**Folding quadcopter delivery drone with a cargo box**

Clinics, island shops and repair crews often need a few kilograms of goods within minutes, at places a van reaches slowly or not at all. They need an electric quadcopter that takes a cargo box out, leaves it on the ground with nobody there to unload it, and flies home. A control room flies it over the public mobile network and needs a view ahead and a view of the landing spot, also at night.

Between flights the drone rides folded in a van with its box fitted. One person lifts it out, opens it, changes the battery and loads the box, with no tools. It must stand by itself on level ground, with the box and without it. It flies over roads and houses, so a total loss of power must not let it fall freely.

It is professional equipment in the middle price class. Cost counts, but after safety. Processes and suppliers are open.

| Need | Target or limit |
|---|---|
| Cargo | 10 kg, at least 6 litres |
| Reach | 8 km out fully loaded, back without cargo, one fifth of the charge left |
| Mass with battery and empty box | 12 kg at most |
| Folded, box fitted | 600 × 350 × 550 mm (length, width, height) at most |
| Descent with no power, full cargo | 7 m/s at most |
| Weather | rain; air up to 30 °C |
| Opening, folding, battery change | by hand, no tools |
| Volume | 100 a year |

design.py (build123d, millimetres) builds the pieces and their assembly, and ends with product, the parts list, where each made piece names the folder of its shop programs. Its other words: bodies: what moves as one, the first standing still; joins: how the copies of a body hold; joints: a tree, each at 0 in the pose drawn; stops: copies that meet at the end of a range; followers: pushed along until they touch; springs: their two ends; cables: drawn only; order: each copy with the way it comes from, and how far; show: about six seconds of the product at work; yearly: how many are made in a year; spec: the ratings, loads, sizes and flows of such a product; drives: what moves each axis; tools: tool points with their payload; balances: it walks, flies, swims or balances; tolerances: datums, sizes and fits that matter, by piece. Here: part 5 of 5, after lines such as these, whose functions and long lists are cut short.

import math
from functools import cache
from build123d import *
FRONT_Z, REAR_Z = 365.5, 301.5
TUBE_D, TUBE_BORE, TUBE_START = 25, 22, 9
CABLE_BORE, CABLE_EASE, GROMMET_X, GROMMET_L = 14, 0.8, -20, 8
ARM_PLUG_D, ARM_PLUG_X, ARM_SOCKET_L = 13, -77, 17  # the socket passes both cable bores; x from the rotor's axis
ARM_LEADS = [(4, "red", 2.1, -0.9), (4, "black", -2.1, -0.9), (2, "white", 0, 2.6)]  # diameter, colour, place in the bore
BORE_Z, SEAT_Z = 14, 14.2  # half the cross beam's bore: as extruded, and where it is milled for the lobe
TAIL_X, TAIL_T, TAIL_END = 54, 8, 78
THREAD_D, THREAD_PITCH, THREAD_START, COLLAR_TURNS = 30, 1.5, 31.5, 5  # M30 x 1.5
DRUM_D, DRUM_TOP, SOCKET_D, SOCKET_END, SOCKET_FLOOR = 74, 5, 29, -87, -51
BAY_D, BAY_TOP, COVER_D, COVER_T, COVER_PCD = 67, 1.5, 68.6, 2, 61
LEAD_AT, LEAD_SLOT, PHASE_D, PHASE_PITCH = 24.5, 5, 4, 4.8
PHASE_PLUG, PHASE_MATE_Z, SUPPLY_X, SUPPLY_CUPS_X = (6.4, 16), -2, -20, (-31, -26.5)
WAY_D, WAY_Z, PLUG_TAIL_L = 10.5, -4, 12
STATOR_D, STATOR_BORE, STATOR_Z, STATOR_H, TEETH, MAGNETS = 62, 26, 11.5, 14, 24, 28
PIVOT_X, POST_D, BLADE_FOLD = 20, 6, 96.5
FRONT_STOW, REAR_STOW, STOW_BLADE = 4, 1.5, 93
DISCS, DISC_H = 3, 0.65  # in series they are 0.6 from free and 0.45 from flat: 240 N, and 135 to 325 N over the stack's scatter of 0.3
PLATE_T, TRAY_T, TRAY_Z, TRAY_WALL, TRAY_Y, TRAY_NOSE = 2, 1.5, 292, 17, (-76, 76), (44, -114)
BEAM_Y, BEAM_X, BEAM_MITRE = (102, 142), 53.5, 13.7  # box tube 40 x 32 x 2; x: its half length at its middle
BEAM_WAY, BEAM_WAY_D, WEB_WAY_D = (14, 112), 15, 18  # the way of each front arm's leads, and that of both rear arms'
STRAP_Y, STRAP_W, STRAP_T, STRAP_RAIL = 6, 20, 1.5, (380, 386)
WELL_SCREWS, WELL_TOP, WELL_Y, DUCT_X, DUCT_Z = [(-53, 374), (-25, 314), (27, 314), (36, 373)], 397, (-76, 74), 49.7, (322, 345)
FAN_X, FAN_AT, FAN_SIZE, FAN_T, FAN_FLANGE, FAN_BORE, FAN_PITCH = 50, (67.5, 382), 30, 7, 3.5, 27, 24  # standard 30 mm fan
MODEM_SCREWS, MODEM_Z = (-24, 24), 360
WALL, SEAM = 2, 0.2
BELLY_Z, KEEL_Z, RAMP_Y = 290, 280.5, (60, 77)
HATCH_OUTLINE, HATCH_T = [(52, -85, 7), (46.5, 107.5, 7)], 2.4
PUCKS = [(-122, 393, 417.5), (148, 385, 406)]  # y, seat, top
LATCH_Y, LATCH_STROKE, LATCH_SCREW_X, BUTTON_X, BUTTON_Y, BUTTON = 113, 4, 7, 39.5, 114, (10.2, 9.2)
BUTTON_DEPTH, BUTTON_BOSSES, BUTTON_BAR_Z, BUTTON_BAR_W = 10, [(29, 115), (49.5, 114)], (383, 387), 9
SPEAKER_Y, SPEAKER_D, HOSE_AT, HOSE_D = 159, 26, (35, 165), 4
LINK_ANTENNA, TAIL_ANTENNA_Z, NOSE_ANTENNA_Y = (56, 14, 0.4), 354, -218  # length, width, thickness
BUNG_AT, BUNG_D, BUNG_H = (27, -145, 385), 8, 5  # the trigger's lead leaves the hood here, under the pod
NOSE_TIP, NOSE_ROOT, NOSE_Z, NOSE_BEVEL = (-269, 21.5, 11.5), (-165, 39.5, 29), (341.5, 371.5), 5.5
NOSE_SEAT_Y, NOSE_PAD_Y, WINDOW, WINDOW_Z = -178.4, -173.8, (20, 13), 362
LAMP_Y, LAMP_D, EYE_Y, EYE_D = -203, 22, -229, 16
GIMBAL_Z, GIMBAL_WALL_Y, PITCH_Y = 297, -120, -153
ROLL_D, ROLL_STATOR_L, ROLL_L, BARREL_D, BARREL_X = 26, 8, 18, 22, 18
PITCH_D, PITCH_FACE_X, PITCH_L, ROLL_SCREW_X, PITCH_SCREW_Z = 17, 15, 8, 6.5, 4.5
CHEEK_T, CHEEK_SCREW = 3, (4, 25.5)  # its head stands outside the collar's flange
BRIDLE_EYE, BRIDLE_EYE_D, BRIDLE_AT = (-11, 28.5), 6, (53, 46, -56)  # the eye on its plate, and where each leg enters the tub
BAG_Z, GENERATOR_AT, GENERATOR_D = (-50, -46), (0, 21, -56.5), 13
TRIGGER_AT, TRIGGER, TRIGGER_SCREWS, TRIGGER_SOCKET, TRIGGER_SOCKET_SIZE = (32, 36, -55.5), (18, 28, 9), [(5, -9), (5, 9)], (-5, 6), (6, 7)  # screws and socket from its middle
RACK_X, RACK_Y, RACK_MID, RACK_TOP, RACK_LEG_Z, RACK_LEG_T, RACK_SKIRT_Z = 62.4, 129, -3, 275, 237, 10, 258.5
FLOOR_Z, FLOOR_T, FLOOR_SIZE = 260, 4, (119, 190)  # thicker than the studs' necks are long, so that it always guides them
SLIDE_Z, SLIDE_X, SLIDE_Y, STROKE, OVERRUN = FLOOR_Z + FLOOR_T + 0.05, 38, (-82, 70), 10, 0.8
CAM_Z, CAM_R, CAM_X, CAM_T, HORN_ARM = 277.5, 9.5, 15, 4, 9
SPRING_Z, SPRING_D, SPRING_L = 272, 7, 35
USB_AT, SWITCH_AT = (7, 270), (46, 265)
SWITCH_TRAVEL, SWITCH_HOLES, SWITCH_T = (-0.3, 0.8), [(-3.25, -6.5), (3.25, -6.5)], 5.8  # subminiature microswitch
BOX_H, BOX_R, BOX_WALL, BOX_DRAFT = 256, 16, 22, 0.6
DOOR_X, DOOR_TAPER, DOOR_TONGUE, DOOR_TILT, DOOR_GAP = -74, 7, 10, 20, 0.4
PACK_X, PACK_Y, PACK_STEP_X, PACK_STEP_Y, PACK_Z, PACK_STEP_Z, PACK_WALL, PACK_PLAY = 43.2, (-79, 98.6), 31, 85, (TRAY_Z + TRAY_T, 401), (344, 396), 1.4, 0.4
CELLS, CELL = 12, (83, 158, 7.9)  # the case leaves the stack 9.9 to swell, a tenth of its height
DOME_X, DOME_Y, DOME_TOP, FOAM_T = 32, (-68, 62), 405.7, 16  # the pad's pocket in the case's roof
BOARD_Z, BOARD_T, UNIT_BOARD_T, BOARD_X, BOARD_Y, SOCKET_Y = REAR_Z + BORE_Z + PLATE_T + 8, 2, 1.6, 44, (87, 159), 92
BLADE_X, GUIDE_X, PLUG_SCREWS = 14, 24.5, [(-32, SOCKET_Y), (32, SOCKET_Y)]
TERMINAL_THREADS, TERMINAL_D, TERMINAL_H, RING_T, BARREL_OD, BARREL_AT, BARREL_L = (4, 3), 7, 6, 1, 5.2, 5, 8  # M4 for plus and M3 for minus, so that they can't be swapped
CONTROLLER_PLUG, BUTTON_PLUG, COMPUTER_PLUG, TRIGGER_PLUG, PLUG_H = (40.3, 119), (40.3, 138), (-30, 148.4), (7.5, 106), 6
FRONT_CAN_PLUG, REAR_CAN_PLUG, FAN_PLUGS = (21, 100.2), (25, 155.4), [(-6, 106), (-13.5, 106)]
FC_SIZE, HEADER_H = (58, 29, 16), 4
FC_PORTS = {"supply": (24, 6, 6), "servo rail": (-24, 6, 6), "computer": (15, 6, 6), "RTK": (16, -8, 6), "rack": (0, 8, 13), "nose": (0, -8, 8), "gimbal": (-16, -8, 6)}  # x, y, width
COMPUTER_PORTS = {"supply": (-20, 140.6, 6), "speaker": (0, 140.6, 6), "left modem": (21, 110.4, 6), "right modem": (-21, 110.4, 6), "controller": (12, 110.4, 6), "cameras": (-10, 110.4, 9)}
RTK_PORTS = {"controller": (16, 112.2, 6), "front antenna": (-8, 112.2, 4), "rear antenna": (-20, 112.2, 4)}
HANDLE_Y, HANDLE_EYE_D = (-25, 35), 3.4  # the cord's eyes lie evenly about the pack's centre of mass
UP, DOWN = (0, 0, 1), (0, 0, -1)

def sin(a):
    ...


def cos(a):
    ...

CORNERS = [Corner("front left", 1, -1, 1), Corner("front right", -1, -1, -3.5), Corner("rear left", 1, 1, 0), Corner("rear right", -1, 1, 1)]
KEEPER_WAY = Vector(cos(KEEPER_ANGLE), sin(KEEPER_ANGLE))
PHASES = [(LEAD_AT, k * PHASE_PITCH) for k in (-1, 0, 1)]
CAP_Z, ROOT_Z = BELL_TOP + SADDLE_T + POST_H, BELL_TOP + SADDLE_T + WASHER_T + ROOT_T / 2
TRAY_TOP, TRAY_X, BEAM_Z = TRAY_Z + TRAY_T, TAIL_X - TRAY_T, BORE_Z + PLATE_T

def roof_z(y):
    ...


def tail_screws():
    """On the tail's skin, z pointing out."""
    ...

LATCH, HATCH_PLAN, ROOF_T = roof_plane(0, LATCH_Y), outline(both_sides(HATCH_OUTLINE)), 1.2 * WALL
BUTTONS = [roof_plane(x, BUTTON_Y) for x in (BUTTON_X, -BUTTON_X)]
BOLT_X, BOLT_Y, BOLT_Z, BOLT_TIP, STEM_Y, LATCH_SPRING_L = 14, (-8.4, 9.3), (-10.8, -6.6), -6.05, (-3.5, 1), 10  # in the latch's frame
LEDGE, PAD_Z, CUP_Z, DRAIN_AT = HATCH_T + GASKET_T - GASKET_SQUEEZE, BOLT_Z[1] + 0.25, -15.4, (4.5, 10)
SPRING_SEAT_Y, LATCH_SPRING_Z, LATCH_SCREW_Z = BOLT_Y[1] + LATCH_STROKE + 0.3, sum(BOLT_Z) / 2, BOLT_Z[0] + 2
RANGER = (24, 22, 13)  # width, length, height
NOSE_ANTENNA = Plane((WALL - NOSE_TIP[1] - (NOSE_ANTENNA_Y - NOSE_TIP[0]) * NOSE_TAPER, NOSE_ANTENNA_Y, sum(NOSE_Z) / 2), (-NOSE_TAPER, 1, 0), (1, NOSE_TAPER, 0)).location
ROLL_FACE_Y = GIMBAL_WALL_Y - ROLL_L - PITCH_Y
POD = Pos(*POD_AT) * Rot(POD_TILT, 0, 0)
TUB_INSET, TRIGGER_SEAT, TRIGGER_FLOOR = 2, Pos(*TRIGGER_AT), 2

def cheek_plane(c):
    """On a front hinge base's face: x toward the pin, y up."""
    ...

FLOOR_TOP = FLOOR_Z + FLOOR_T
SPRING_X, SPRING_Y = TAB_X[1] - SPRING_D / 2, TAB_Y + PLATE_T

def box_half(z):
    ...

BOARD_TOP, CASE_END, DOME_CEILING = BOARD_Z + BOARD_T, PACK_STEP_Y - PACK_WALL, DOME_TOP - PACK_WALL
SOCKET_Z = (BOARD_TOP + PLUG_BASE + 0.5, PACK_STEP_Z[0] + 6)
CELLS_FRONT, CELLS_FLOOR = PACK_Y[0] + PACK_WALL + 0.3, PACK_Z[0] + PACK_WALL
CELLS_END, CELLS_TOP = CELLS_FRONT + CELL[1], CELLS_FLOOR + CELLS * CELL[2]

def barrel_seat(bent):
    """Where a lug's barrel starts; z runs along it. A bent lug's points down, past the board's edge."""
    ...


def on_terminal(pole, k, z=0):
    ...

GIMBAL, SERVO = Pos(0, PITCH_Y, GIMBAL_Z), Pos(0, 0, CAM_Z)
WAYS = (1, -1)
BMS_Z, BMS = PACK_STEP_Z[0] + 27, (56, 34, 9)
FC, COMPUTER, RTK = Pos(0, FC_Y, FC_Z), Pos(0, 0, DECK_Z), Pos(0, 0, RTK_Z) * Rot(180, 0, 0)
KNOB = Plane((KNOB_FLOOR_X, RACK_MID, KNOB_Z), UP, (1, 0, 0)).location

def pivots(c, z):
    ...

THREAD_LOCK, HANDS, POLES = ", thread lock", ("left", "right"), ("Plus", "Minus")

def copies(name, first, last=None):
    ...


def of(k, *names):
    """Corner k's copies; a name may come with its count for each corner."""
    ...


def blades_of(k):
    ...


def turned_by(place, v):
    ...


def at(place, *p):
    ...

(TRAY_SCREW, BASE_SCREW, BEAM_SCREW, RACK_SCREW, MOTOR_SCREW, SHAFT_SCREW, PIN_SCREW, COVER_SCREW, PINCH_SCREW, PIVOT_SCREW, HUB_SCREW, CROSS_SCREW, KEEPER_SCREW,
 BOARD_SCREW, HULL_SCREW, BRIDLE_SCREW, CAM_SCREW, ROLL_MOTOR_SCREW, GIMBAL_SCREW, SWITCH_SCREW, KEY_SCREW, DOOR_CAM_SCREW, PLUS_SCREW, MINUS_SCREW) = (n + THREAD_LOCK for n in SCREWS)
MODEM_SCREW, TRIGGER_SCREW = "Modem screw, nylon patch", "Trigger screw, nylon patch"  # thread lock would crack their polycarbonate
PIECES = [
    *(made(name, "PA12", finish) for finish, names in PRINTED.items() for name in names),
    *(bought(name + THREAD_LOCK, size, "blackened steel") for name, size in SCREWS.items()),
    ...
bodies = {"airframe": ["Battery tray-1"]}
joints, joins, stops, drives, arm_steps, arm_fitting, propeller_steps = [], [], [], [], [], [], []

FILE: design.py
for k, c in enumerate(CORNERS):
    arm, collar_name, rotor = f"{c.name} arm", f"{c.name} collar", f"{c.name} rotor"
    out, back, up, down = list(c.out), list(-c.out), list(c.up), list(-c.up)
    (base_k, collar_k, mount_k, carrier_k, stator_k, ring_k, bell_k, shaft_k, saddle_k) = of(
        k, "Hinge base", "Lock collar", "Motor mount", "Stator carrier", "Motor stator", "Motor magnet ring", "Motor bell", "Rotor shaft", "Propeller saddle")
    knuckle_k, tube_k = (f"{'Front' if c.sy < 0 else 'Rear'} {what}-{k % 2 + 1}" for what in ("knuckle", "tube"))
    outers, inners, washers, discs, bushes, cover_screws = (of(k, pair) for pair in (("Bearing outer ring", 2), ("Bearing inner ring", 2), ("Blade washer", 4), ("Blade disc spring", 2 * DISCS), ("Hinge bush", 2), (COVER_SCREW, 6)))
    bodies[arm] = [knuckle_k, tube_k, mount_k, carrier_k, stator_k, *outers, *bushes, *cover_screws,
                   *of(k, (PINCH_SCREW, 2), (CROSS_SCREW, 2), "Mount cover", "Thermal pad", "Speed controller", (MOTOR_SCREW, 4), "Outer spacer", "Lead seal", KEY_SCREW, "Arm socket", "Arm plug", "Supply plug", "Phase plug")]
    bodies[collar_name] = of(k, "Lock collar", "Collar O-ring", KEEPER_SCREW)
    bodies[rotor] = [ring_k, bell_k, shaft_k, saddle_k, *inners, *washers, *discs, *of(k, "Inner spacer", "Bell spacer", "Shaft washer", SHAFT_SCREW, (HUB_SCREW, 2), "Propeller cap", (PIVOT_SCREW, 2))]
    folded = {f"{c.name} blade 1": STOW_BLADE, f"{c.name} blade 2": -STOW_BLADE, rotor: c.sx * (FRONT_STOW if c.sy < 0 else -REAR_STOW) - c.parked, collar_name: 360 * COLLAR_TURNS}
    # The collar locks the arm open; folded, the brake on its pin holds it
    joints += [{"name": f"{c.name} fold", "type": "hinge", "on": "airframe", "moves": arm, "at": list(c.pin), "axis": list(c.fold_axis), "range": [0, c.fold], "after": folded, "holds_by": [*of(k, "Brake shim"), bushes[c.fold_axis.Z > 0]]},
               {"name": collar_name, "type": "screw", "on": arm, "moves": collar_name, "at": list(c.origin), "axis": out, "pitch": THREAD_PITCH, "range": [0, 360 * COLLAR_TURNS],
                "holds_by": [f"Collar O-ring-{k + 1}", tube_k]},
               {"name": rotor, "type": "hinge", "on": arm, "moves": rotor, "at": at(c.motor, 0, 0, STATOR_Z), "axis": up}]
    stops += [{"joint": f"{c.name} fold", "at": end, "between": [knuckle_k, base_k]} for end in (0, c.fold)]
    stops += [{"joint": collar_name, "at": 0, "between": [collar_k, base_k]}, {"joint": collar_name, "at": 360 * COLLAR_TURNS, "between": [*of(k, KEEPER_SCREW), knuckle_k]}]
    for i, (blade_copy, pivot) in enumerate(zip(blades_of(k), pivots(c, ROOT_Z))):
        name = f"{c.name} blade {i + 1}"
        bodies[name] = [blade_copy]
        joints.append({"name": name, "type": "hinge", "on": rotor, "moves": name, "at": list(pivot.position), "axis": up, "range": [-BLADE_FOLD, BLADE_FOLD], "holds_by": [washers[2 + i], blade_copy]})
        stops += [{"joint": name, "at": end, "between": [blade_copy, saddle_k]} for end in (-BLADE_FOLD, BLADE_FOLD)]
    drives.append({"joint": rotor, "by": [stator_k, ring_k], "rated": 1.4, "peak": 2.2, "speed": 6900 * 6})
    # Bearings, bushes and rubber sleeves are drawn at their fitted size, without their interference
    joins += [[tube_k, knuckle_k, "glue"], [tube_k, mount_k, "clamp"], [stator_k, carrier_k, "glue"], [ring_k, bell_k, "glue"], [shaft_k, bell_k, "press"],
              *([o, carrier_k, "press"] for o in outers), *([b, knuckle_k, "press"] for b in bushes), [*of(k, "Arm grommet"), base_k, "press"],
              *([d, base_k, "press"] for d in of(k, ("Base dowel", 2), ("Beam dowel", 2))), *([plug, mount_k, "glue"] for plug in of(k, "Phase plug", "Supply plug", "Arm plug")),
              [*of(k, "Arm plug", "Arm socket"), "press"]]
    sideways = turned_by(c.motor, (0, 1, 0))
    arm_steps += [
        {"group": f"{c.name} bell", "steps": [{"put": [bell_k]}, {"put": [ring_k], "from": down, "travel": 20}, {"put": [shaft_k], "from": up, "travel": 32}, {"put": of(k, "Bell spacer"), "from": down, "travel": 26}]},
        {"group": f"{c.name} motor", "steps": [
            {"put": [carrier_k]}, {"put": [outers[1], inners[1]], "from": down, "travel": 25}, {"put": of(k, "Outer spacer", "Inner spacer"), "from": down, "travel": 20},
            {"put": [outers[0], inners[0]], "from": down, "travel": 10}, {"put": [stator_k], "from": up, "travel": 20}, {"put": [f"@{c.name} bell"], "from": up, "travel": 28},
            {"put": of(k, "Shaft washer"), "from": down, "travel": 5}, {"put": of(k, SHAFT_SCREW), "from": down, "travel": 12}]},
        {"group": f"{c.name} controller", "steps": [{"put": of(k, "Mount cover")}, {"put": of(k, "Thermal pad"), "from": up, "travel": 5}, {"put": of(k, "Speed controller"), "from": up, "travel": 5},
                                                    {"put": cover_screws[4:], "from": down, "travel": 10}]},
        {"group": f"{c.name} drive", "steps": [{"put": [mount_k]}, {"put": of(k, "Lead seal"), "from": up, "travel": 8}, {"put": of(k, "Arm plug"), "from": back, "travel": 58},
                                               {"put": [f"@{c.name} motor"], "from": up, "travel": 25}, {"put": of(k, (MOTOR_SCREW, 4)), "from": down, "travel": 30}, {"put": of(k, "Phase plug", "Supply plug"), "from": down, "travel": 20},
                                               {"put": [f"@{c.name} controller"], "from": down, "travel": 20}, {"put": cover_screws[:4], "from": down, "travel": 12},
                                               {"put": of(k, "Arm socket"), "from": back, "travel": 15}]},
        {"group": f"{c.name} lock", "steps": [{"put": [collar_k]}, {"put": of(k, "Collar O-ring"), "from": out, "travel": 6}]},
        {"group": arm, "steps": [
            {"put": [knuckle_k]}, {"put": bushes[:1], "from": UP, "travel": 12}, {"put": bushes[1:], "from": DOWN, "travel": 12}, {"put": [tube_k], "from": out, "travel": 40},
            {"put": of(k, KEY_SCREW), "from": list(c.aside), "travel": 10},
            {"put": [f"@{c.name} lock"], "from": out, "travel": 300}, {"put": of(k, KEEPER_SCREW), "from": turned_by(c.along, KEEPER_WAY), "travel": 8}]},
        {"group": f"{c.name} brake", "steps": [{"put": of(k, "Brake shim")}, {"put": of(k, "Brake disc spring"), "from": list(-c.fold_axis), "travel": 5}]}]
    arm_fitting += [{"put": [f"@{arm}"], "from": out, "travel": 30}, {"put": [f"@{c.name} brake"], "from": list(c.aside), "travel": 14}, {"put": of(k, "Hinge pin"), "from": list(-c.fold_axis), "travel": 40},
                    *({"put": of(k, name), "from": list(c.fold_axis), "travel": 12} for name in ("Pin washer", PIN_SCREW)),
                    {"put": [f"@{c.name} drive"], "from": out, "travel": 50},
                    {"put": of(k, (CROSS_SCREW, 2))[:1], "from": sideways, "travel": 8}, {"put": of(k, (CROSS_SCREW, 2))[1:], "from": [-v for v in sideways], "travel": 8},
                    {"put": of(k, (PINCH_SCREW, 2)), "from": [-v for v in sideways], "travel": 20}]
    propeller_steps += [{"put": list(group), "from": up, "travel": 18} for group in ([saddle_k], of(k, (HUB_SCREW, 2)), washers[:2], blades_of(k), washers[2:], *zip(discs[::2], discs[1::2]), of(k, "Propeller cap"), of(k, (PIVOT_SCREW, 2)))]

SLINGS = ["Door sling-1", "Wall sling-1"]
bodies |= {"hatch latch": ["Latch slider-1", "Latch bolt-1", *copies("Latch screw", 1, 2)],
           "gimbal yoke": ["Roll motor bell-1", "Gimbal yoke-1", "Gimbal cap-1", "Pitch motor stator-1", *copies(GIMBAL_SCREW, 1, 4)],
           "camera": ["Pitch motor bell-1", "Camera barrel-1", "Barrel cap-1", "Gimbal camera-1", "Camera window-1", *copies(GIMBAL_SCREW, 5, 6)],
           "release cam": ["Servo output-1", "Release cam-1", *copies(CAM_SCREW, 1, 2)], "hook slide": ["Hook slide-1"], "switch plunger": ["Switch plunger-1"],
           "door latch": ["Door knob-1", "Door cam-1", "Door cam washer-1", f"{DOOR_CAM_SCREW}-1"],
           "cargo box": ["Cargo box-1", "Box door-1", "Door latch housing-1", "Floor pan-1", "Box plate-1", "Backing plate-1", *SLINGS, *copies("Guide pad", 1, 2), *copies("Box stud", 1, 4), *copies("Stud nut", 1, 4)]}
LATCH_WAY, LATCH_UP, POD_UP = turned_by(LATCH, (0, 1, 0)), turned_by(LATCH, UP), turned_by(POD, UP)
LATCH_DOWN = [-v for v in LATCH_UP]
LEFT, RIGHT, FORE, AFT = (1, 0, 0), (-1, 0, 0), (0, -1, 0), (0, 1, 0)
DOOR_EDGE = [1 - box_half(BOX_WALL), RACK_MID, BOX_WALL]
joints += [{"name": "gimbal roll", "type": "hinge", "on": "airframe", "moves": "gimbal yoke", "at": [0, GIMBAL_WALL_Y - ROLL_STATOR_L, GIMBAL_Z], "axis": AFT, "range": [-30, 30]},
           {"name": "gimbal pitch", "type": "hinge", "on": "gimbal yoke", "moves": "camera", "at": [PITCH_FACE_X - PITCH_L / 2, PITCH_Y, GIMBAL_Z], "axis": LEFT, "range": [-20, 90]},
           {"name": "release", "type": "hinge", "on": "airframe", "moves": "release cam", "at": [CAM_X, 0, CAM_Z], "axis": LEFT, "range": [0, 180]},
           {"name": "hooks", "type": "slide", "on": "airframe", "moves": "hook slide", "at": [0, 0, SLIDE_Z], "axis": AFT, "range": [0, STROKE + OVERRUN]},
           {"name": "closed switch", "type": "slide", "on": "airframe", "moves": "switch plunger", "at": [2.5, SLIDE_Y[0], SLIDE_Z], "axis": AFT, "range": list(SWITCH_TRAVEL)},
           # In use the box stays on the ground and the aircraft rises from it
           {"name": "drop", "type": "slide", "on": "airframe", "moves": "cargo box", "at": [0, 0, FLOOR_Z], "axis": DOWN, "range": [0, 60], "after": {"release": 180}, "comes_out": True, "lifted": True,
            "holds_by": ["Hook slide-1", "Box stud-1"]},
           {"name": "door latch", "type": "hinge", "on": "cargo box", "moves": "door latch", "at": list(KNOB.position), "axis": RIGHT, "range": [0, 90], "holds_by": ["Door knob-1", "Door latch housing-1"]},
           {"name": "hatch latch", "type": "slide", "on": "airframe", "moves": "hatch latch", "at": list(LATCH.position), "axis": LATCH_WAY, "range": [0, LATCH_STROKE]}]
stops += [{"joint": "hooks", "at": end, "between": ["Hook slide-1", "Rack-1"]} for end in (0, STROKE + OVERRUN)]
stops += [{"joint": "hatch latch", "at": end, "between": ["Latch slider-1", "Upper shell-1"]} for end in (0, LATCH_STROKE)]
stops += [{"joint": "closed switch", "at": end, "between": ["Switch plunger-1", "Closed switch-1"]} for end in SWITCH_TRAVEL]
drives += [{"joint": "gimbal roll", "by": ["Roll motor stator-1", "Roll motor bell-1"], "rated": 0.03, "peak": 0.06, "speed": 120},
           {"joint": "gimbal pitch", "by": ["Pitch motor stator-1", "Pitch motor bell-1"], "rated": 0.006, "peak": 0.012, "speed": 120},
           {"joint": "release", "by": ["Release servo-1", "Servo output-1"], "rated": 1, "peak": 2.5, "speed": 300}]
BONDED = {"Battery tray-1": copies("Damper", 1, 4), "Flight controller-1": copies("Damper", 1, 4), "Battery hatch-1": ["Hatch gasket-1", *copies("Hatch rib", 1, 2)], "Battery lid-1": ["Battery management board-1", "Battery socket-1"],
          "Side panel left-1": ["Louvre mesh-1"], "Side panel right-1": ["Louvre mesh-2"],
          "Cargo box-1": SLINGS, "Floor pan-1": SLINGS, "Box door-1": ["Door latch housing-1"],
          "Upper shell-1": ["Latch housing-1", "Tongue cap-1", "Side panel left-1", "Side panel right-1", *copies("GNSS antenna", 1, 2), "Tail antenna-1", "Stop button-1", "Power button-1"], "Lower hull-1": ["Loudspeaker-1"],
          "Nose-1": ["Nose window-1", "Nose antenna-1", "Laser rangefinder-1", "Down lamp-1", "Landing camera-1"], "Gimbal yoke-1": ["Gimbal cap-1"],
          "Camera barrel-1": ["Barrel cap-1", "Gimbal camera-1", "Camera window-1"], "Pod tub-1": ["Parachute ejector-1"],
          "Battery case-1": ["Battery lid-1", "Battery cells-1", "Battery pad-1"],
          "Rack-1": ["USB socket-1", "Mode switch-1"], "Box plate-1": copies("Guide pad", 1, 2)}
joins += [[a, b, "glue"] for b, others in BONDED.items() for a in others]
joins += [[n, "Battery tray-1", "press"] for n in copies("Tray clinch nut", 1, 6) + copies("Hull clinch nut", 1, 4)] + [[f, "Rack-1", "snap"] for f in copies("Rack foot", 1, 4)]
TERMINAL_COPIES = copies("Plus terminal", 1, 4) + copies("Minus terminal", 1, 4)
joins += [[n, "Power board-1", "solder"] for n in ("Battery plug-1", *TERMINAL_COPIES)] + [["Pod lid-1", "Pod tub-1", "snap"], ["Lead bung-1", "Upper shell-1", "press"]]
joins += [[bush, "Cross beam-1", "snap"] for bush in copies("Front way bush", 1, 2)] + [["Rear way bush-1", "Cross beam-2", "snap"]]


def put(names, way=None, travel=20, **more):
    names = [names] if isinstance(names, str) else names
    return {"put": names, **({"from": way, "travel": travel} if way else {}), **more}


def group(name, *steps):
    return {"group": name, "steps": list(steps)}


HATCH_TILT = {"at": [0, HATCH_OUTLINE[0][1], roof_z(HATCH_OUTLINE[0][1]) - HATCH_T], "axis": LEFT, "angle": 6}
order = [
    put("Battery tray-1"), put(copies("Tray clinch nut", 1, 3), RIGHT, 5), put(copies("Tray clinch nut", 4, 6), LEFT, 5), put(copies("Hull clinch nut", 1, 4), UP, 5),
    put(copies("Rack standoff", 1, 4), DOWN, 5), put(copies(RACK_SCREW, 1, 4), UP), put("Battery cradle-1", UP), put(copies("Damper", 1, 4), UP), put("Flight controller-1", UP),
    put("Side plate-1", LEFT), put("Side plate-2", RIGHT),
    put(copies(TRAY_SCREW, 1, 3), LEFT), put(copies(TRAY_SCREW, 4, 6), RIGHT), put(copies("Cradle screw", 1, 4), LEFT), put(copies("Cradle screw", 5, 8), RIGHT),
    *(step for end, name in enumerate(("front beam", "rear beam")) for step in (
        group(name, put(copies("Cross beam", end + 1)), *(put(of(k, "Hinge base"), (CORNERS[k].sx, 0, 0), 40) for k in (2 * end, 2 * end + 1)),
              *(put([dowel], list(CORNERS[k].fold_axis * way), 10) for k in (2 * end, 2 * end + 1) for dowel, way in zip(of(k, ("Beam dowel", 2)), WAYS)),
              put(of(2 * end, (BEAM_SCREW, 4)), UP, 14), put(of(2 * end + 1, (BEAM_SCREW, 4)), DOWN, 14)),
        put(f"@{name}", AFT if end else FORE, 40))),
    *(step for k, c in enumerate(CORNERS) for step in (put(of(k, (BASE_SCREW, 4)), (c.sx, 0, 0)), put(of(k, ("Base dowel", 2)), (c.sx, 0, 0), 12))),
    put(copies("Board spacer", 1, 4), UP, 8), put(copies("Board spacer", 5, 8), DOWN, 8), put("RTK receiver-1", DOWN, 6), put(copies(BOARD_SCREW, 5, 8), DOWN, 8),
    group("power", put("Power board-1"), put(["Battery plug-1", *TERMINAL_COPIES], UP)), put("@power", UP, 80), put(copies("Plug screw", 1, 2), UP),
    # Each loom is drawn in, socket first through beam and hinge base, and lugs first along its trough; then its slit grommet and bush are closed round it
    put([copy for end in ("Front", "Rear") for pole in POLES for copy in copies(f"{end} {pole.lower()} lug", 1, 2)], UP, 10), put(copies(PLUS_SCREW, 1, 4) + copies(MINUS_SCREW, 1, 4), UP),
    *(put(of(k, "Arm grommet"), list(c.out), 40) for k, c in enumerate(CORNERS)), put(copies("Front way bush", 1, 2), DOWN, 5), put("Rear way bush-1", AFT, 5), put(copies("Modem", 1, 2), UP, 55),
    *(step for k, way in enumerate((LEFT, RIGHT)) for step in (put(of(k, (MODEM_SCREW, 2)), way), put(of(k, "Fan"), way), put(of(k, ("Fan screw", 2)), way))),
    put(copies("Deck spacer", 1, 4), UP), put("Companion computer-1", UP), put(copies(BOARD_SCREW, 1, 4), UP),
    group("nose", put("Nose-1"), put("Nose antenna-1", path=[[28, 0, 0], [0, 90, 0]]), put("Laser rangefinder-1", AFT, 110), put("Nose window-1", FORE), put(["Down lamp-1", "Landing camera-1"], DOWN)),
    group("left panel", put("Side panel left-1"), put("Louvre mesh-1", RIGHT)), group("right panel", put("Side panel right-1"), put("Louvre mesh-2", LEFT)),
    group("shell", put("Upper shell-1"), put("@left panel", LEFT), put("@right panel", RIGHT), put("Tail antenna-1", path=[[0, -12, 0], [0, 0, -85]]), put(copies("GNSS antenna", 1, 2), UP, 30), put(["Front puck-1", "Rear puck-1"], UP, 30),
          put(copies("Puck screw", 1, 4), DOWN, 14), put(["Stop button-1", "Power button-1"], DOWN, 8), put([f"Button bracket {hand}-1" for hand in HANDS], DOWN),
          put(copies("Button screw", 1, 4), DOWN), put(copies("Hatch spring", 1, 2), UP),
          put("Latch slider-1", LATCH_UP), put("Latch bolt-1", LATCH_DOWN), put(copies("Latch screw", 1, 2), LATCH_DOWN), put("Latch spring-1", path=[turned_by(LATCH, (0, 3, 0)), turned_by(LATCH, (0, 0, -20))]),
          put("Latch housing-1", LATCH_DOWN, 12), put("Tongue cap-1", DOWN), put("@nose", FORE), put(copies("Nose screw", 1, 4), AFT)),
    put("@shell", UP, 130), put("Lead bung-1", UP, 12),
    group("camera", put("Camera barrel-1"), put(["Pitch motor bell-1", "Pitch motor stator-1"], LEFT), put(copies(GIMBAL_SCREW, 5, 6), RIGHT, 35), put("Gimbal camera-1", RIGHT, 30),
          put("Barrel cap-1", RIGHT), put("Camera window-1", FORE)),
    group("gimbal", put("Gimbal yoke-1"), put(["Roll motor bell-1", "Roll motor stator-1"], AFT), put(copies(GIMBAL_SCREW, 1, 2), FORE), put("@camera", RIGHT, 30), put(copies(GIMBAL_SCREW, 3, 4), LEFT), put("Gimbal cap-1", LEFT)),
    group("hull", put("Lower hull-1"), put("Loudspeaker-1", UP), put("@gimbal", DOWN, 30), put(copies(ROLL_MOTOR_SCREW, 1, 2), AFT)),
    put("@hull", DOWN, 90), put(copies(HULL_SCREW, 1, 4), DOWN), put(copies("Shell screw", 1, 2), DOWN, 30),
    *(put(f"Shell screw-{k + 3}", list(plane.z_dir)) for k, plane in enumerate(tail_screws())),
    group("servo", put("Servo bracket-1"), put(["Release servo-1", "Servo output-1"], LEFT, 40), put(copies("Servo screw", 1, 4), LEFT), put("Release cam-1", LEFT), put(copies(CAM_SCREW, 1, 2), LEFT)),
    group("rack top", put("Rack-1"), put(copies("Rack foot", 1, 4), DOWN), put(["USB socket-1", "Mode switch-1"], LEFT), put("Slide spring-1", FORE, 30)),
    group("rack", put("Rack floor-1"), put("Hook slide-1", UP, 30), put(["Closed switch-1", "Switch plunger-1"], UP), put("Switch nut plate-1", UP), put(copies("Switch washer", 1, 2), DOWN), put(copies(SWITCH_SCREW, 1, 2), DOWN),
          put("@servo", UP, 40), put(copies("Floor screw", 5, 6), DOWN), put("@rack top", UP, 60), put(copies("Floor screw", 1, 4), DOWN)),
    put("@rack", DOWN, 50), put(copies(RACK_SCREW, 5, 8), DOWN),
    *(step for k, (c, hand) in enumerate(zip(CORNERS, HANDS)) for step in (
        group(f"{c.name} stay", put(f"Bridle plate {hand}-1"), put(f"Pod bracket {hand}-1", list(-c.out)), put(of(k, "Bracket screw"), list(c.out))),
        put(f"@{c.name} stay", list(c.out), 30), put(of(k, (BRIDLE_SCREW, 2)), list(c.out)), put(copies("Pod screw", 3 * k + 1), (c.sx, 0, 0)))),
    *arm_steps, *arm_fitting, *propeller_steps,
    group("pod", put("Pod tub-1"), put("Parachute ejector-1", POD_UP, 70), put("Parachute trigger-1", POD_UP, 70), put(copies(TRIGGER_SCREW, 1, 2), turned_by(POD, DOWN)),
          put("Parachute canopy-1", POD_UP, 55), put("Pod lid-1", POD_UP)),
    put("@pod", UP, 50), put(copies("Pod screw", 2, 3), LEFT), put(copies("Pod screw", 5, 6), RIGHT),
    # Cells, protection board and socket are wired together on the bench; behind the open sleeve every joint can still be reached
    group("battery", put("Battery case-1"), put("Battery pad-1", path=[[0, 0, -20], [0, 160, 0]]), put("Battery cells-1", AFT, 165), put(["Battery management board-1", "Battery socket-1"], AFT), put("Battery lid-1", AFT)),
    put("@battery", UP, 130), put("Battery strap-1", in_place="threaded"), group("hatch", put("Battery hatch-1"), put(copies("Hatch rib", 1, 2), DOWN), put("Hatch gasket-1", DOWN)),
    put("@hatch", (0, 0.95, 0.3), 30, turn=HATCH_TILT, aside={name: turned_by(LATCH, (0, LATCH_STROKE, 0)) for name in bodies["hatch latch"]}),
    group("door", put("Box door-1"), put(["Door latch housing-1", "Door knob-1"], RIGHT, 50), put("Door cam-1", LEFT), put("Door cam washer-1", LEFT), put(f"{DOOR_CAM_SCREW}-1", LEFT)),
    group("box", put("Cargo box-1"), put("Box plate-1", UP), put(copies("Guide pad", 1, 2), UP), put("Backing plate-1", path=[[0, 0, -20], [-190, 0, 0]]), put(copies("Box stud", 1, 4), UP, 40),
          put(copies("Stud nut", 1, 4), DOWN), put(SLINGS, in_place="threaded"), put("Floor pan-1", RIGHT, 210), put("@door", RIGHT, 50, turn={"at": DOOR_EDGE, "axis": FORE, "angle": DOOR_TILT})),
    put("@box", DOWN, 50, aside={"Hook slide-1": [0, STROKE, 0]}),
]


def lead(d, colour, *through):
    """A cable through (place, heading) on the airframe, or (body, place, heading)."""
    points = [p if len(p) == 3 else ("airframe", *p) for p in through]
    return {"d": d, "finish": f"{colour} rubber", "through": [[body, list(place), list(Vector(heading).normalized())] for body, place, heading in points]}


def cord(d, colour, *through):
    return {**lead(d, colour, *through), "finish": f"{colour} fabric"}


def pair(d, *through, apart=LEFT, pitch=None):
    """A red and a black core side by side."""
    shift = lambda p, way: (*p[:-2], Vector(p[-2]) + Vector(apart) * (way * (pitch or d) / 2), p[-1])
    return [lead(d, colour, *(shift(p, way) for p in through)) for colour, way in (("red", 1), ("black", -1))]


def loop(centre, first, second, r, quarters, advance):
    """A service loop, from the first direction round through the second; it moves on by advance in each turn."""
    u, v, step = Vector(first), Vector(second), Vector(advance)
    return [(Vector(centre) + (u * cos(90 * k) + v * sin(90 * k)) * r + step * (k / 4), (v * cos(90 * k) - u * sin(90 * k)) * r + step / math.tau) for k in range(quarters + 1)]


def port(place, ports, name, z, shift=0):
    """The floor of a unit's socket, and the way out of it."""
    x, y, _ = ports[name]
    return at(place, x + shift, y, z + HEADER_H - 1.5), turned_by(place, UP)


def fc_port(name, shift=0):
    return port(FC, FC_PORTS, name, FC_SIZE[2], shift)


def computer_port(name, shift=0):
    return port(COMPUTER, COMPUTER_PORTS, name, UNIT_BOARD_T, shift)


def rtk_port(name):
    return port(RTK, RTK_PORTS, name, UNIT_BOARD_T)


def into(end):
    return end[0], -Vector(end[1])


def on_board(x, y):
    return (x, y, BOARD_TOP + PLUG_H), UP


def duct(way, lane, shift=0):
    """Forward through the cradle's left or right duct."""
    return [((way * DUCT_X + shift, y, DUCT_Z[0] + LANES[lane]), FORE) for y in (WELL_Y[1] - 12, WELL_Y[0] + 4)]


LANES = [2.1, 6.2, 9.4, 12.1, 15.5, 18.9, 21.2]  # over the duct's floor: arm plus, minus and CAN, supply, data, thin leads
SLACK_X, SLACK_R, SLACK_PITCH, SLACK_TURNS, SLACK_PHASES = -302, 7, 42, 4, (0, -120, 120)  # a loose spiral gives 75 mm, and folding takes 38


def loom_start(c, lane):
    """From a lug, or from the CAN plug, to the inside of the cross beam; worked out on the left, and mirrored."""
    k, (u, v), high = 0 if c.sy < 0 else 2, ((2.6, 0.6), (-1.6, 0.6), (0.5, -3))[lane], DUCT_Z[0] + LANES[lane]
    if lane < 2:
        barrel = on_terminal(lane, k) * barrel_seat(c.sy > 0)
        first = at(barrel, 0, 0, BARREL_L), turned_by(barrel, UP)
    else:
        first = on_board(*(FRONT_CAN_PLUG if c.sy < 0 else REAR_CAN_PLUG))
    if c.sy < 0:
        aft = [[((48, 81, 331), (0.3, -1, -0.7))], [((51, 84, 335), (0, -1, -0.1))], [((29, 101, 340.5), (1, -0.3, 0)), ((42, 93, 340.5), (0.8, -0.6, 0)), ((DUCT_X, 78, 337.6), (0, -1, -0.3))]][lane]
        run = [*aft, *duct(1, lane), ((38, -91 - lane, high + 1), (-1, -0.5, 0.15)), ((17 + u, -102 + v, 338), (-0.6, -0.7, 1)), ((BEAM_WAY[0] + u, 1 - BEAM_WAY[1] - v, c.z - BORE_Z - 1), (0.1, -0.55, 1))]
    else:
        x, z = ((4.4, c.z - 2.4), (2.3, c.z + 1.6), (6, c.z + 2.6))[lane]
        aft = [((REAR_CAN_PLUG[0], 164, BOARD_TOP + PLUG_H), DOWN), ((22, 163, 316), (-0.4, -0.3, -1))] if lane == 2 else []
        run = [*aft, ((x, BEAM_Y[1] + 1, z), FORE), ((x + 0.5, 127, z), FORE), ((19, 114 - ARM_LEADS[lane][2], z), LEFT)]
    return [((c.sx * p[0], *p[1:]), (c.sx * way[0], *way[1:])) for p, way in (first, *run)]


def arm_leads(c):
    """Supply and signal from the power board through the beam, the fold and the tube to the connector; on to the supply plug; and the motor's three phases."""
    arm, out, leads = f"{c.name} arm", c.out, []
    turn = c.aside.dot(Vector(turned_by(c.motor, (0, 1, 0))))
    for lane, (d, colour, n, z) in enumerate(ARM_LEADS):
        bore = lambda s: c.origin + c.out * s + c.aside * n + Vector(0, 0, z)
        on_motor = lambda x: (arm, at(c.motor, x, n * turn, z + WAY_Z), out)
        coil = [(SLACK_X + k * SLACK_PITCH / 4, SLACK_PHASES[lane] + 90 * k) for k in range(4 * SLACK_TURNS)]
        slack = [(arm, at(c.motor, x, SLACK_R * cos(a) * turn, SLACK_R * sin(a)), turned_by(c.motor, (SLACK_PITCH / math.tau, -SLACK_R * sin(a) * turn, SLACK_R * cos(a)))) for x, a in coil]
        leads.append(lead(d, colour, *loom_start(c, lane), (bore(GROMMET_X - 4), out), (bore(GROMMET_X + GROMMET_L), out), (arm, bore(TUBE_START + 6), out), *slack, on_motor(ARM_PLUG_X - ARM_SOCKET_L)))
        leads.append(lead(d, colour, on_motor(SOCKET_FLOOR + PLUG_TAIL_L), on_motor(SUPPLY_CUPS_X[0])))
    leads += [lead(PHASE_D, "black", (arm, at(c.motor, *p, BAY_TOP), c.up), (arm, at(c.motor, *p, STATOR_Z - 2), c.up)) for p in PHASES]
    return leads


HANDLE_BOW = [(0, HANDLE_Y[0] - 6, 0), (0, HANDLE_Y[0] + 4, 0), (-12, STRAP_Y - STRAP_W / 2 - 2, STRAP_T), (-12, STRAP_Y + STRAP_W / 2, STRAP_T), (0, HANDLE_Y[1] - 4, 0), (0, HANDLE_Y[1] + 6, 0)]
BMS_FACE_Y, OVER_BEAM_Z = PACK_Y[1] - PACK_WALL - BMS[2], FRONT_Z + BEAM_Z + 4


def to_rack(x, *end):
    """From the flight controller down through the tray and the hull."""
    return pair(1.2, fc_port("rack", x), ((x, -86.5, 324), AFT), ((x, -82.4, 318), DOWN), ((x, -82.4, 297.2), DOWN), ((x, -78, TRAY_Z + 0.75), AFT), ((x, -62, TRAY_Z + 0.75), AFT), ((x, -57, BELLY_Z - 2), DOWN), *end)


def nose_loop(x, r):
    """Under the front beam, twice round in front of it, and into the nose."""
    return [((x - r, -128, 327.5 + r / 5), FORE), ((x - r, -146, 348), UP), *loop((0, -148, 362), RIGHT, UP, r, 9, (0, -3, 0)), ((r / 2, -162, 360 + r * 0.7), (0, -1, -0.7)), ((x, -176, 359), (0, -1, -0.1)), ((x, -184, 358), FORE)]


def bridle_eye(c):
    return cheek_plane(c).from_local_coords(BRIDLE_EYE) + c.out * (CHEEK_T / 2)


def bridle_leg(c):
    """Braided aramid, 4 mm, 12 kN, spliced into the plate's eye."""
    (x, y, z), eye, bar = BRIDLE_AT, bridle_eye(c), Vector(0, 0, BRIDLE_EYE_D / 2 + 2)
    return cord(4, "black", (at(POD, c.sx * (x - 7), y, BAG_Z[1]), turned_by(POD, DOWN)), (at(POD, c.sx * x, y, z), turned_by(POD, (c.sx, 0, -0.4))), *loop(eye + bar, DOWN, c.out, 4.3, 3, (0, 0, 0)))

# Rails:
# 44.4 V for the motors, 80 A hovering with 10 kg, 155 A at full thrust and 185 A at their peak torque: cells -> protection board's motor switch (200 A) -> blades -> power board -> screw terminals
#   -> a 12 AWG pair in each arm -> arm connector -> supply plug -> speed controller -> phase plug -> motor. The white lead beside each pair is its twisted CAN pair;
#   all three lie in a woven sleeve where they cross the fold
# 44.4 V for all else, 1 A: the protection board's own auxiliary output -> two signal pins -> surge filter -> three fused converters. It stays on when the motors are cut.
# 12 V, 3 A: companion computer and both fans; lamp and both gimbal motors (their own drivers and encoders) through the flight controller.
# 5 V, 3 A: flight controller, RTK receiver, rangefinder, the power button's lamp, and, through a fuse of its own, the parachute trigger. Modems, both cameras and the loudspeaker hang on the computer.
# 5 V, 3 A, a rail of its own: release servo, through the flight controller's servo header, which also reads the rack's two switches.
# A thin lead that is drawn as a red and a black core, or as one jacket, also holds its signal cores
# Command link: an antenna in the nose and one in the tail -> 4G modems -> computer -> Ethernet lead -> flight controller, which is armed over it.
#   CAN joins flight controller, computer, speed controllers, battery and parachute trigger.
# On: the right button latches the pack's on-pin to ground. With that pin open, as on a pack that is out, both outputs are dead; while more than 5 A flow, the pack stays on whatever the pin does.
# Stop: two filtered loops, one from each 5 V rail, run through a normally closed contact of the left button and one of the trigger to the pack's two run pins. The motor switch closes only when both
#   are live, and opens, until the pack is switched off and on, when both are dead. One dead loop, from a chafed or unplugged lead, is read by the flight controller: it warns, and won't arm.
#   Without the pod, a shorting plug takes the trigger's place on its lead.
# Heat: each fan draws through a side panel's louvres and blows along the cells' edges; the air leaves by the keel. The flight controller reads the cells' thermistor: it won't arm above 35 C, and lands at 55 C.
# The leads of all that the shell carries have service loops, and are plugged in before it is lowered; the gimbal's and the rack's are plugged in through the empty battery well.
cables = [
    *(one for c in CORNERS for one in arm_leads(c)),
    # In the battery: flat copper straps from the stack's ends, the ribbon of thirteen cell taps, the thermistor, and the socket's leads
    lead(2, "red", ((BLADE_X, CELLS_END, CELLS_TOP - CELL[2] / 2), AFT), ((BLADE_X, BMS_FACE_Y, CELLS_TOP - CELL[2] / 2 - 1), AFT)),
    *(lead(d, colour, ((x, CELLS_END + 0.6, z), (0, 0.25, 1)), ((x, CELLS_END + 1.5, z + 12), UP), ((x, CELLS_END + 1.5, BMS_Z - 9), UP), ((x, BMS_FACE_Y, BMS_Z), AFT))
      for d, colour, x, z in ((2, "black", -BLADE_X, CELLS_FLOOR + CELL[2] / 2), (1.2, "white", 0, CELLS_FLOOR + CELL[2]))),
    *pair(0.8, ((22, CELLS_END, BMS_Z - 8), AFT), ((22, BMS_FACE_Y, BMS_Z - 8), AFT)),
    *(lead(d, colour, ((x, SOCKET_Y, BMS_Z - BMS[1] / 2), DOWN), ((x, SOCKET_Y, SOCKET_Z[1]), DOWN)) for d, x, colour in ((7, BLADE_X, "red"), (7, -BLADE_X, "black"), (3, 0, "white"))),
    # From the power board
    *(lead(3, "black", on_board(w * CONTROLLER_PLUG[0], CONTROLLER_PLUG[1]), ((w * 45, 107, 345), (w * 0.4, -1, 0)), ((w * DUCT_X, 84, 344), (0, -1, -0.3)), *duct(w, 3), ((w * 38, -87, 335.5), (-w, -0.4, 0)), into(fc_port(name)))
      for w, name in ((1, "supply"), (-1, "servo rail"))),
    lead(3, "black", on_board(*COMPUTER_PLUG), ((COMPUTER_PLUG[0], 154, 356), UP), ((-24.5, 147.5, 367), (0.5, -1, 0)), into(computer_port("supply"))),
    lead(3, "yellow", on_board(*TRIGGER_PLUG), ((19, 104.5, 345), (1, -0.1, 0.3)), ((38, 101, 349.5), (1, -0.4, 0.2)), ((DUCT_X, 83, 351.5), (0, -1, -0.2)), *duct(1, 5), ((42, -92, 341), (-0.5, -1, 0)), ((38, -110, 339), (0, -1, -0.1)),
         ((38, -133, 337), FORE), *loop((BUNG_AT[0] + 9, BUNG_AT[1] - 9.5, 358), AFT, UP, 9.5, 12, (-3, 0, 0)), (BUNG_AT, UP),
         (at(POD * TRIGGER_SEAT, *TRIGGER_SOCKET, -TRIGGER_SOCKET_SIZE[1]), UP)),
    *(one for w, p, pins in zip(WAYS, BUTTONS, (-2, 1)) for one in pair(1.2, (at(p, 0, 3.5, 3 - BUTTON_DEPTH), turned_by(p, AFT)), ((w * 42, 123, 385), (w * 0.2, 0.8, -1)), *loop((w * 36, 129, 379), (w, 0, 0), AFT, 8, 7, (0, 0, -5)),
                                                         ((w * 41, 128, 358), (0, 0.5, -1)), into(on_board(w * BUTTON_PLUG[0], BUTTON_PLUG[1] + pins)), apart=(0.5, 1, 0.5), pitch=2)),
    *(one for w, plug in zip(WAYS, FAN_PLUGS) for one in pair(0.8, on_board(*plug), ((plug[0] + w * 6, 102, 372), (w * 0.5, 0, 1)), ((w * 36, 101, 378), (w, -0.2, 0)),
                                                              ((w * (FAN_X + FAN_T / 2), FAN_AT[0] + FAN_SIZE / 2, FAN_AT[1] - 6), FORE), apart=Vector(1, 1, -w).normalized(), pitch=1.4)),
    # From the computer
    lead(3.5, "blue", computer_port("controller"), ((24, 106, 370), (1, -0.2, 0)), ((43, 100, 361), (0.8, -0.8, -0.8)), ((DUCT_X, 83, 347.5), (0, -1, -0.5)), *duct(1, 4), ((37, -88, 339.5), (-1, -0.3, 0)), into(fc_port("computer"))),
    *(lead(2.5, "black", computer_port(name), ((w * 31, 106, 365), (w, -0.3, 0)), ((w * (TAIL_X - 3), 78, MODEM_Z), FORE), ((w * (TAIL_X - 3), 28, MODEM_Z), FORE)) for w, name in ((1, "left modem"), (-1, "right modem"))),
    lead(1.2, "black", ((TAIL_X - 3, 28, MODEM_Z - 4), AFT), ((TAIL_X - 3, 90, MODEM_Z - 4), AFT), ((49, 130, 353), (-0.1, 1, 0)), *loop((47.5, 148, 360), DOWN, AFT, 7.5, 12, (-1.5, 0, 0)),
         ((34, 167, TAIL_ANTENNA_Z), (-1, 0.6, 0)), ((LINK_ANTENNA[0] / 2 - 2, 171.8, TAIL_ANTENNA_Z), (-1, 0.5, 0))),
    lead(1.2, "black", ((3 - TAIL_X, -28, MODEM_Z - 4), FORE), ((-DUCT_X, -72, 347), (0, -1, -0.15)), ((-39, -104, 344), (0.2, -1, -0.1)), ((-37, -120, 336), (0.3, -1, -0.5)), *nose_loop(-4.4, 15.2),
         ((-16, -196, NOSE_ANTENNA.position.Z), (-1, -0.4, 0)), (at(NOSE_ANTENNA, 14, 0, LINK_ANTENNA[2]), (-1, -0.7, 0))),
    *pair(1.2, computer_port("speaker"), ((-5, 148, 362), (-0.6, 1, 0)), ((-22, 159, 351), (-0.7, 0.3, -1)), ((-31, 164, 322), DOWN), ((-14, 163, 296), (1, -0.2, -0.4)), ((0, SPEAKER_Y, KEEL_Z + WALL + 7), (0.6, 0, -1)), apart=AFT),
    lead(1.8, "grey", computer_port("cameras", -2), ((-24, 104, 369), (-1, -0.2, 0)), ((-43, 99, 359), (-0.8, -0.8, -0.8)), ((-DUCT_X - 1, 83, 348), (0, -1, -0.5)), *duct(-1, 4, -1), ((-36, -104, 331), (0.6, -1, -0.2)),
         *nose_loop(0, 13), ((0, -212, 359), FORE), ((0, EYE_Y, NOSE_Z[0] + 11), (0, -0.6, -1))),
    lead(0.8, "grey", computer_port("cameras", 2), ((-24, 104, 372), (-1, -0.2, 0)), ((-43, 97, 361), (-0.8, -0.8, -0.8)), ((-DUCT_X + 1, 83, 348), (0, -1, -0.5)), *duct(-1, 4, 1), ((-36, -100, 326), (0.6, -1, -0.6)),
         ((-8, -115.5, 310), (0.6, 0, -1)), ((0, -115, GIMBAL_Z + 4), DOWN), ((0, GIMBAL_WALL_Y + 1, GIMBAL_Z + 0.9), FORE), ((0, GIMBAL_WALL_Y - 2, GIMBAL_Z + 0.9), FORE),
         *(("gimbal yoke", at(GIMBAL, x, ROLL_FACE_Y - y, 0), way) for x, y, way in ((0, -0.3, FORE), (2.8, 2.8, LEFT), (9.6, 2.8, LEFT), (12.6, 6.5, FORE)))),
    # From the flight controller and the RTK receiver
    *pair(1.2, fc_port("RTK"), into(rtk_port("controller"))),
    lead(1.8, "black", rtk_port("front antenna"), ((-2, -119, 329), (0.5, -1, 0)), ((16, -138, 332), (0.5, -1, 0.4)), ((22, -147, 352), UP), *loop((0, -146, 362), LEFT, UP, 18, 5, (0, -0.5, 0)),
         ((-6, -139, OVER_BEAM_Z - 1), (0.2, 1, 0)), ((0, -128, OVER_BEAM_Z), AFT), ((0, *PUCKS[0][:2]), UP)),
    lead(1.8, "black", rtk_port("rear antenna"), ((-28, -108, 329), (-1, 0.8, 0)), ((-42, -88, 339), (-0.7, 1, 0.2)), *(into(p) for p in duct(-1, 5)[::-1]), ((-DUCT_X, 86, 351), (0, 1, 0.3)), ((-46, 112, 360), (0.3, 1, 0.3)),
         ((-27, 134, 371), (0.7, 1, 0)), *loop((-9, 149, 371), RIGHT, AFT, 10, 9, (0, 0, 2)), ((0, PUCKS[1][0] + 2, 380), (0, -0.6, 1)), ((0, *PUCKS[1][:2]), UP)),
    *to_rack(-4, ((-14, -46, CAM_Z + 4), (-1, 0.6, -0.2)), ((-24, -30, CAM_Z + 2), AFT)),
    *to_rack(-1.4, ((0, -66, 270), (0, -1, -0.1)), ((0, SLIDE_Y[0] - 1.5, FLOOR_TOP + SWITCH_T - 1), FORE)),
    *to_rack(1.4, ((20, -44, 279), (1, 0.6, 0)), ((34, -6, 279), (0.4, 1, 0)), ((43, 4, 276), (1, 0.5, -0.7)), ((RACK_X - 11.8, *USB_AT), LEFT)),
    *to_rack(4, ((22, -46, 281), (1, 0.6, 0)), ((34, 20, 280), AFT), ((46, 37, 276), (1, 0.6, -0.6)), ((RACK_X - 7, SWITCH_AT[0], SWITCH_AT[1] + 1), (1, 0.2, -0.6))),
    lead(1.8, "black", fc_port("nose", -2), *nose_loop(-2.4, 11), ((-2.4, NOSE_TIP[0] + 3 + RANGER[1], WINDOW_Z), FORE)),
    lead(1.8, "black", fc_port("nose", 2), *nose_loop(2.4, 9), ((2.4, LAMP_Y, NOSE_Z[0] + 10), (0, -0.6, -1))),
    *pair(0.8, fc_port("gimbal"), ((-14, -111, 323), FORE), ((-8, -115.5, 314), (0.4, 0, -1)), ((0, -115.5, GIMBAL_Z + 3), DOWN), ((0, GIMBAL_WALL_Y + 1, GIMBAL_Z - 0.3), FORE), ((0, GIMBAL_WALL_Y - 2, GIMBAL_Z - 0.3), FORE)),
    *pair(0.7, ((0, GIMBAL_WALL_Y - 2, GIMBAL_Z), FORE), *(("gimbal yoke", at(GIMBAL, x, ROLL_FACE_Y - y, 0), way) for x, y, way in ((0, -0.3, FORE), (2.8, 2.2, LEFT), (9.6, 2.2, LEFT), (12.6, 6.5, FORE))), apart=UP),
    *pair(0.7, ("gimbal yoke", at(GIMBAL, PITCH_FACE_X - 1, 0, 0), RIGHT), ("camera", at(GIMBAL, 3.4, 1, 0), RIGHT), apart=UP),
    # The parachute's firing lead and bridle, the latch's drain hose, and the battery's handle, knotted behind its eyes
    *pair(1, *((at(POD, x, y, GENERATOR_AT[2] + 3), turned_by(POD, RIGHT)) for x, y in ((TRIGGER_AT[0] - TRIGGER[0] / 2, 27), (12, GENERATOR_AT[1] + 2))), apart=POD_UP),
    *(bridle_leg(c) for c in CORNERS[:2]),
    lead(HOSE_D, "clear", (at(LATCH, *DRAIN_AT, CUP_Z - 5), LATCH_DOWN), ((9, 126, 368.3), (0.5, 1, -0.05)), ((20, 143, 368), (0.7, 1, -0.1)), ((HOSE_AT[0] - 2, HOSE_AT[1] - 3, 345), (0.1, 0.15, -1)), ((*HOSE_AT, KEEL_Z), DOWN)),
    cord(3, "black", *(((x, y, DOME_TOP + HANDLE_EYE_D / 2 + 0.1 + rise), AFT) for x, y, rise in HANDLE_BOW)),
]

PEAK_THRUST = 82  # newtons on each rotor: 1.6 times the loaded weight
HOOK_LOAD = 330  # newtons: three times the full box
OPENING_SHOCK = 1200  # newtons: 6 g at 20 kg
BOX_SHOCK, HANG_ANGLE = 630, 39  # newtons: the full box's share of it; degrees nose up, as the aircraft hangs in its bridle
spin_up = {f"{c.name} rotor": -1440 if c.clockwise else 1440 for c in CORNERS}
product = {
    "name": "Folding delivery quadcopter drone with cargo box",
    "yearly": 100,
    "pieces": {name: words for piece in PIECES for name, words in piece.items()},
    "bodies": bodies, "joins": joins, "joints": joints, "stops": stops, "drives": drives,
    "followers": [{"joint": "hooks", "between": ["Hook slide-1", "Release cam-1"], "toward": -1}, {"joint": "closed switch", "between": ["Switch plunger-1", "Hook slide-1"], "toward": 1}],
    "springs": [{"copy": "Slide spring-1", "from": ["hook slide", [SPRING_X, SPRING_Y, SPRING_Z]], "to": ["airframe", [SPRING_X, SPRING_Y + SPRING_L, SPRING_Z]]},
                {"copy": "Latch spring-1", "from": ["hatch latch", at(LATCH, 0, SPRING_SEAT_Y - LATCH_SPRING_L, LATCH_SPRING_Z)], "to": ["airframe", at(LATCH, 0, SPRING_SEAT_Y, LATCH_SPRING_Z)]}],
    "cables": cables, "order": order,
    "tools": [{"on": "Rack floor-1", "at": [0, 0, FLOOR_Z], "payload_kg": 10}],
    "balances": True,
    "tolerances": {"together": [["Side plate", "Hinge base"]]},  # screwed up square in the frame's jig, then the dowel holes are reamed through both
    "show": [{"move": {**spin_up, "gimbal pitch": 90, "gimbal roll": 15}, "seconds": 2, "steady": True},
             {"move": {**{j: 2 * a for j, a in spin_up.items()}, "release": 180, "gimbal roll": 0}, "seconds": 1.5, "steady": True},
             {"move": {**{j: 3 * a for j, a in spin_up.items()}, "drop": 60, "gimbal pitch": 0}, "seconds": 1.5, "steady": True},
             {"move": {j: v for joint in joints if "fold" in joint["name"] for j, v in joint["after"].items() if "rotor" not in j} | {j: 3 * a + joints[5 * k]["after"][j] for k, (j, a) in enumerate(spin_up.items())}, "seconds": 1},
             {"move": {f"{c.name} fold": c.fold for c in CORNERS}, "seconds": 2}],
    "spec": {"grams": 10300, "volts": 44.4, "use": "outdoor",
             "loads": [{"on": f"Motor mount-{k + 1}", "newtons": PEAK_THRUST, "way": list(c.up)} for k, c in enumerate(CORNERS)]
             + [{"on": "Rack floor-1", "newtons": HOOK_LOAD, "way": DOWN}, {"on": "Rack floor-1", "newtons": BOX_SHOCK, "way": [0, sin(HANG_ANGLE), -cos(HANG_ANGLE)]}]
             + [{"on": f"Bridle plate {hand}-1", "newtons": OPENING_SHOCK / 2, "way": UP, "at": list(bridle_eye(c))} for c, hand in zip(CORNERS, HANDS)]},
}
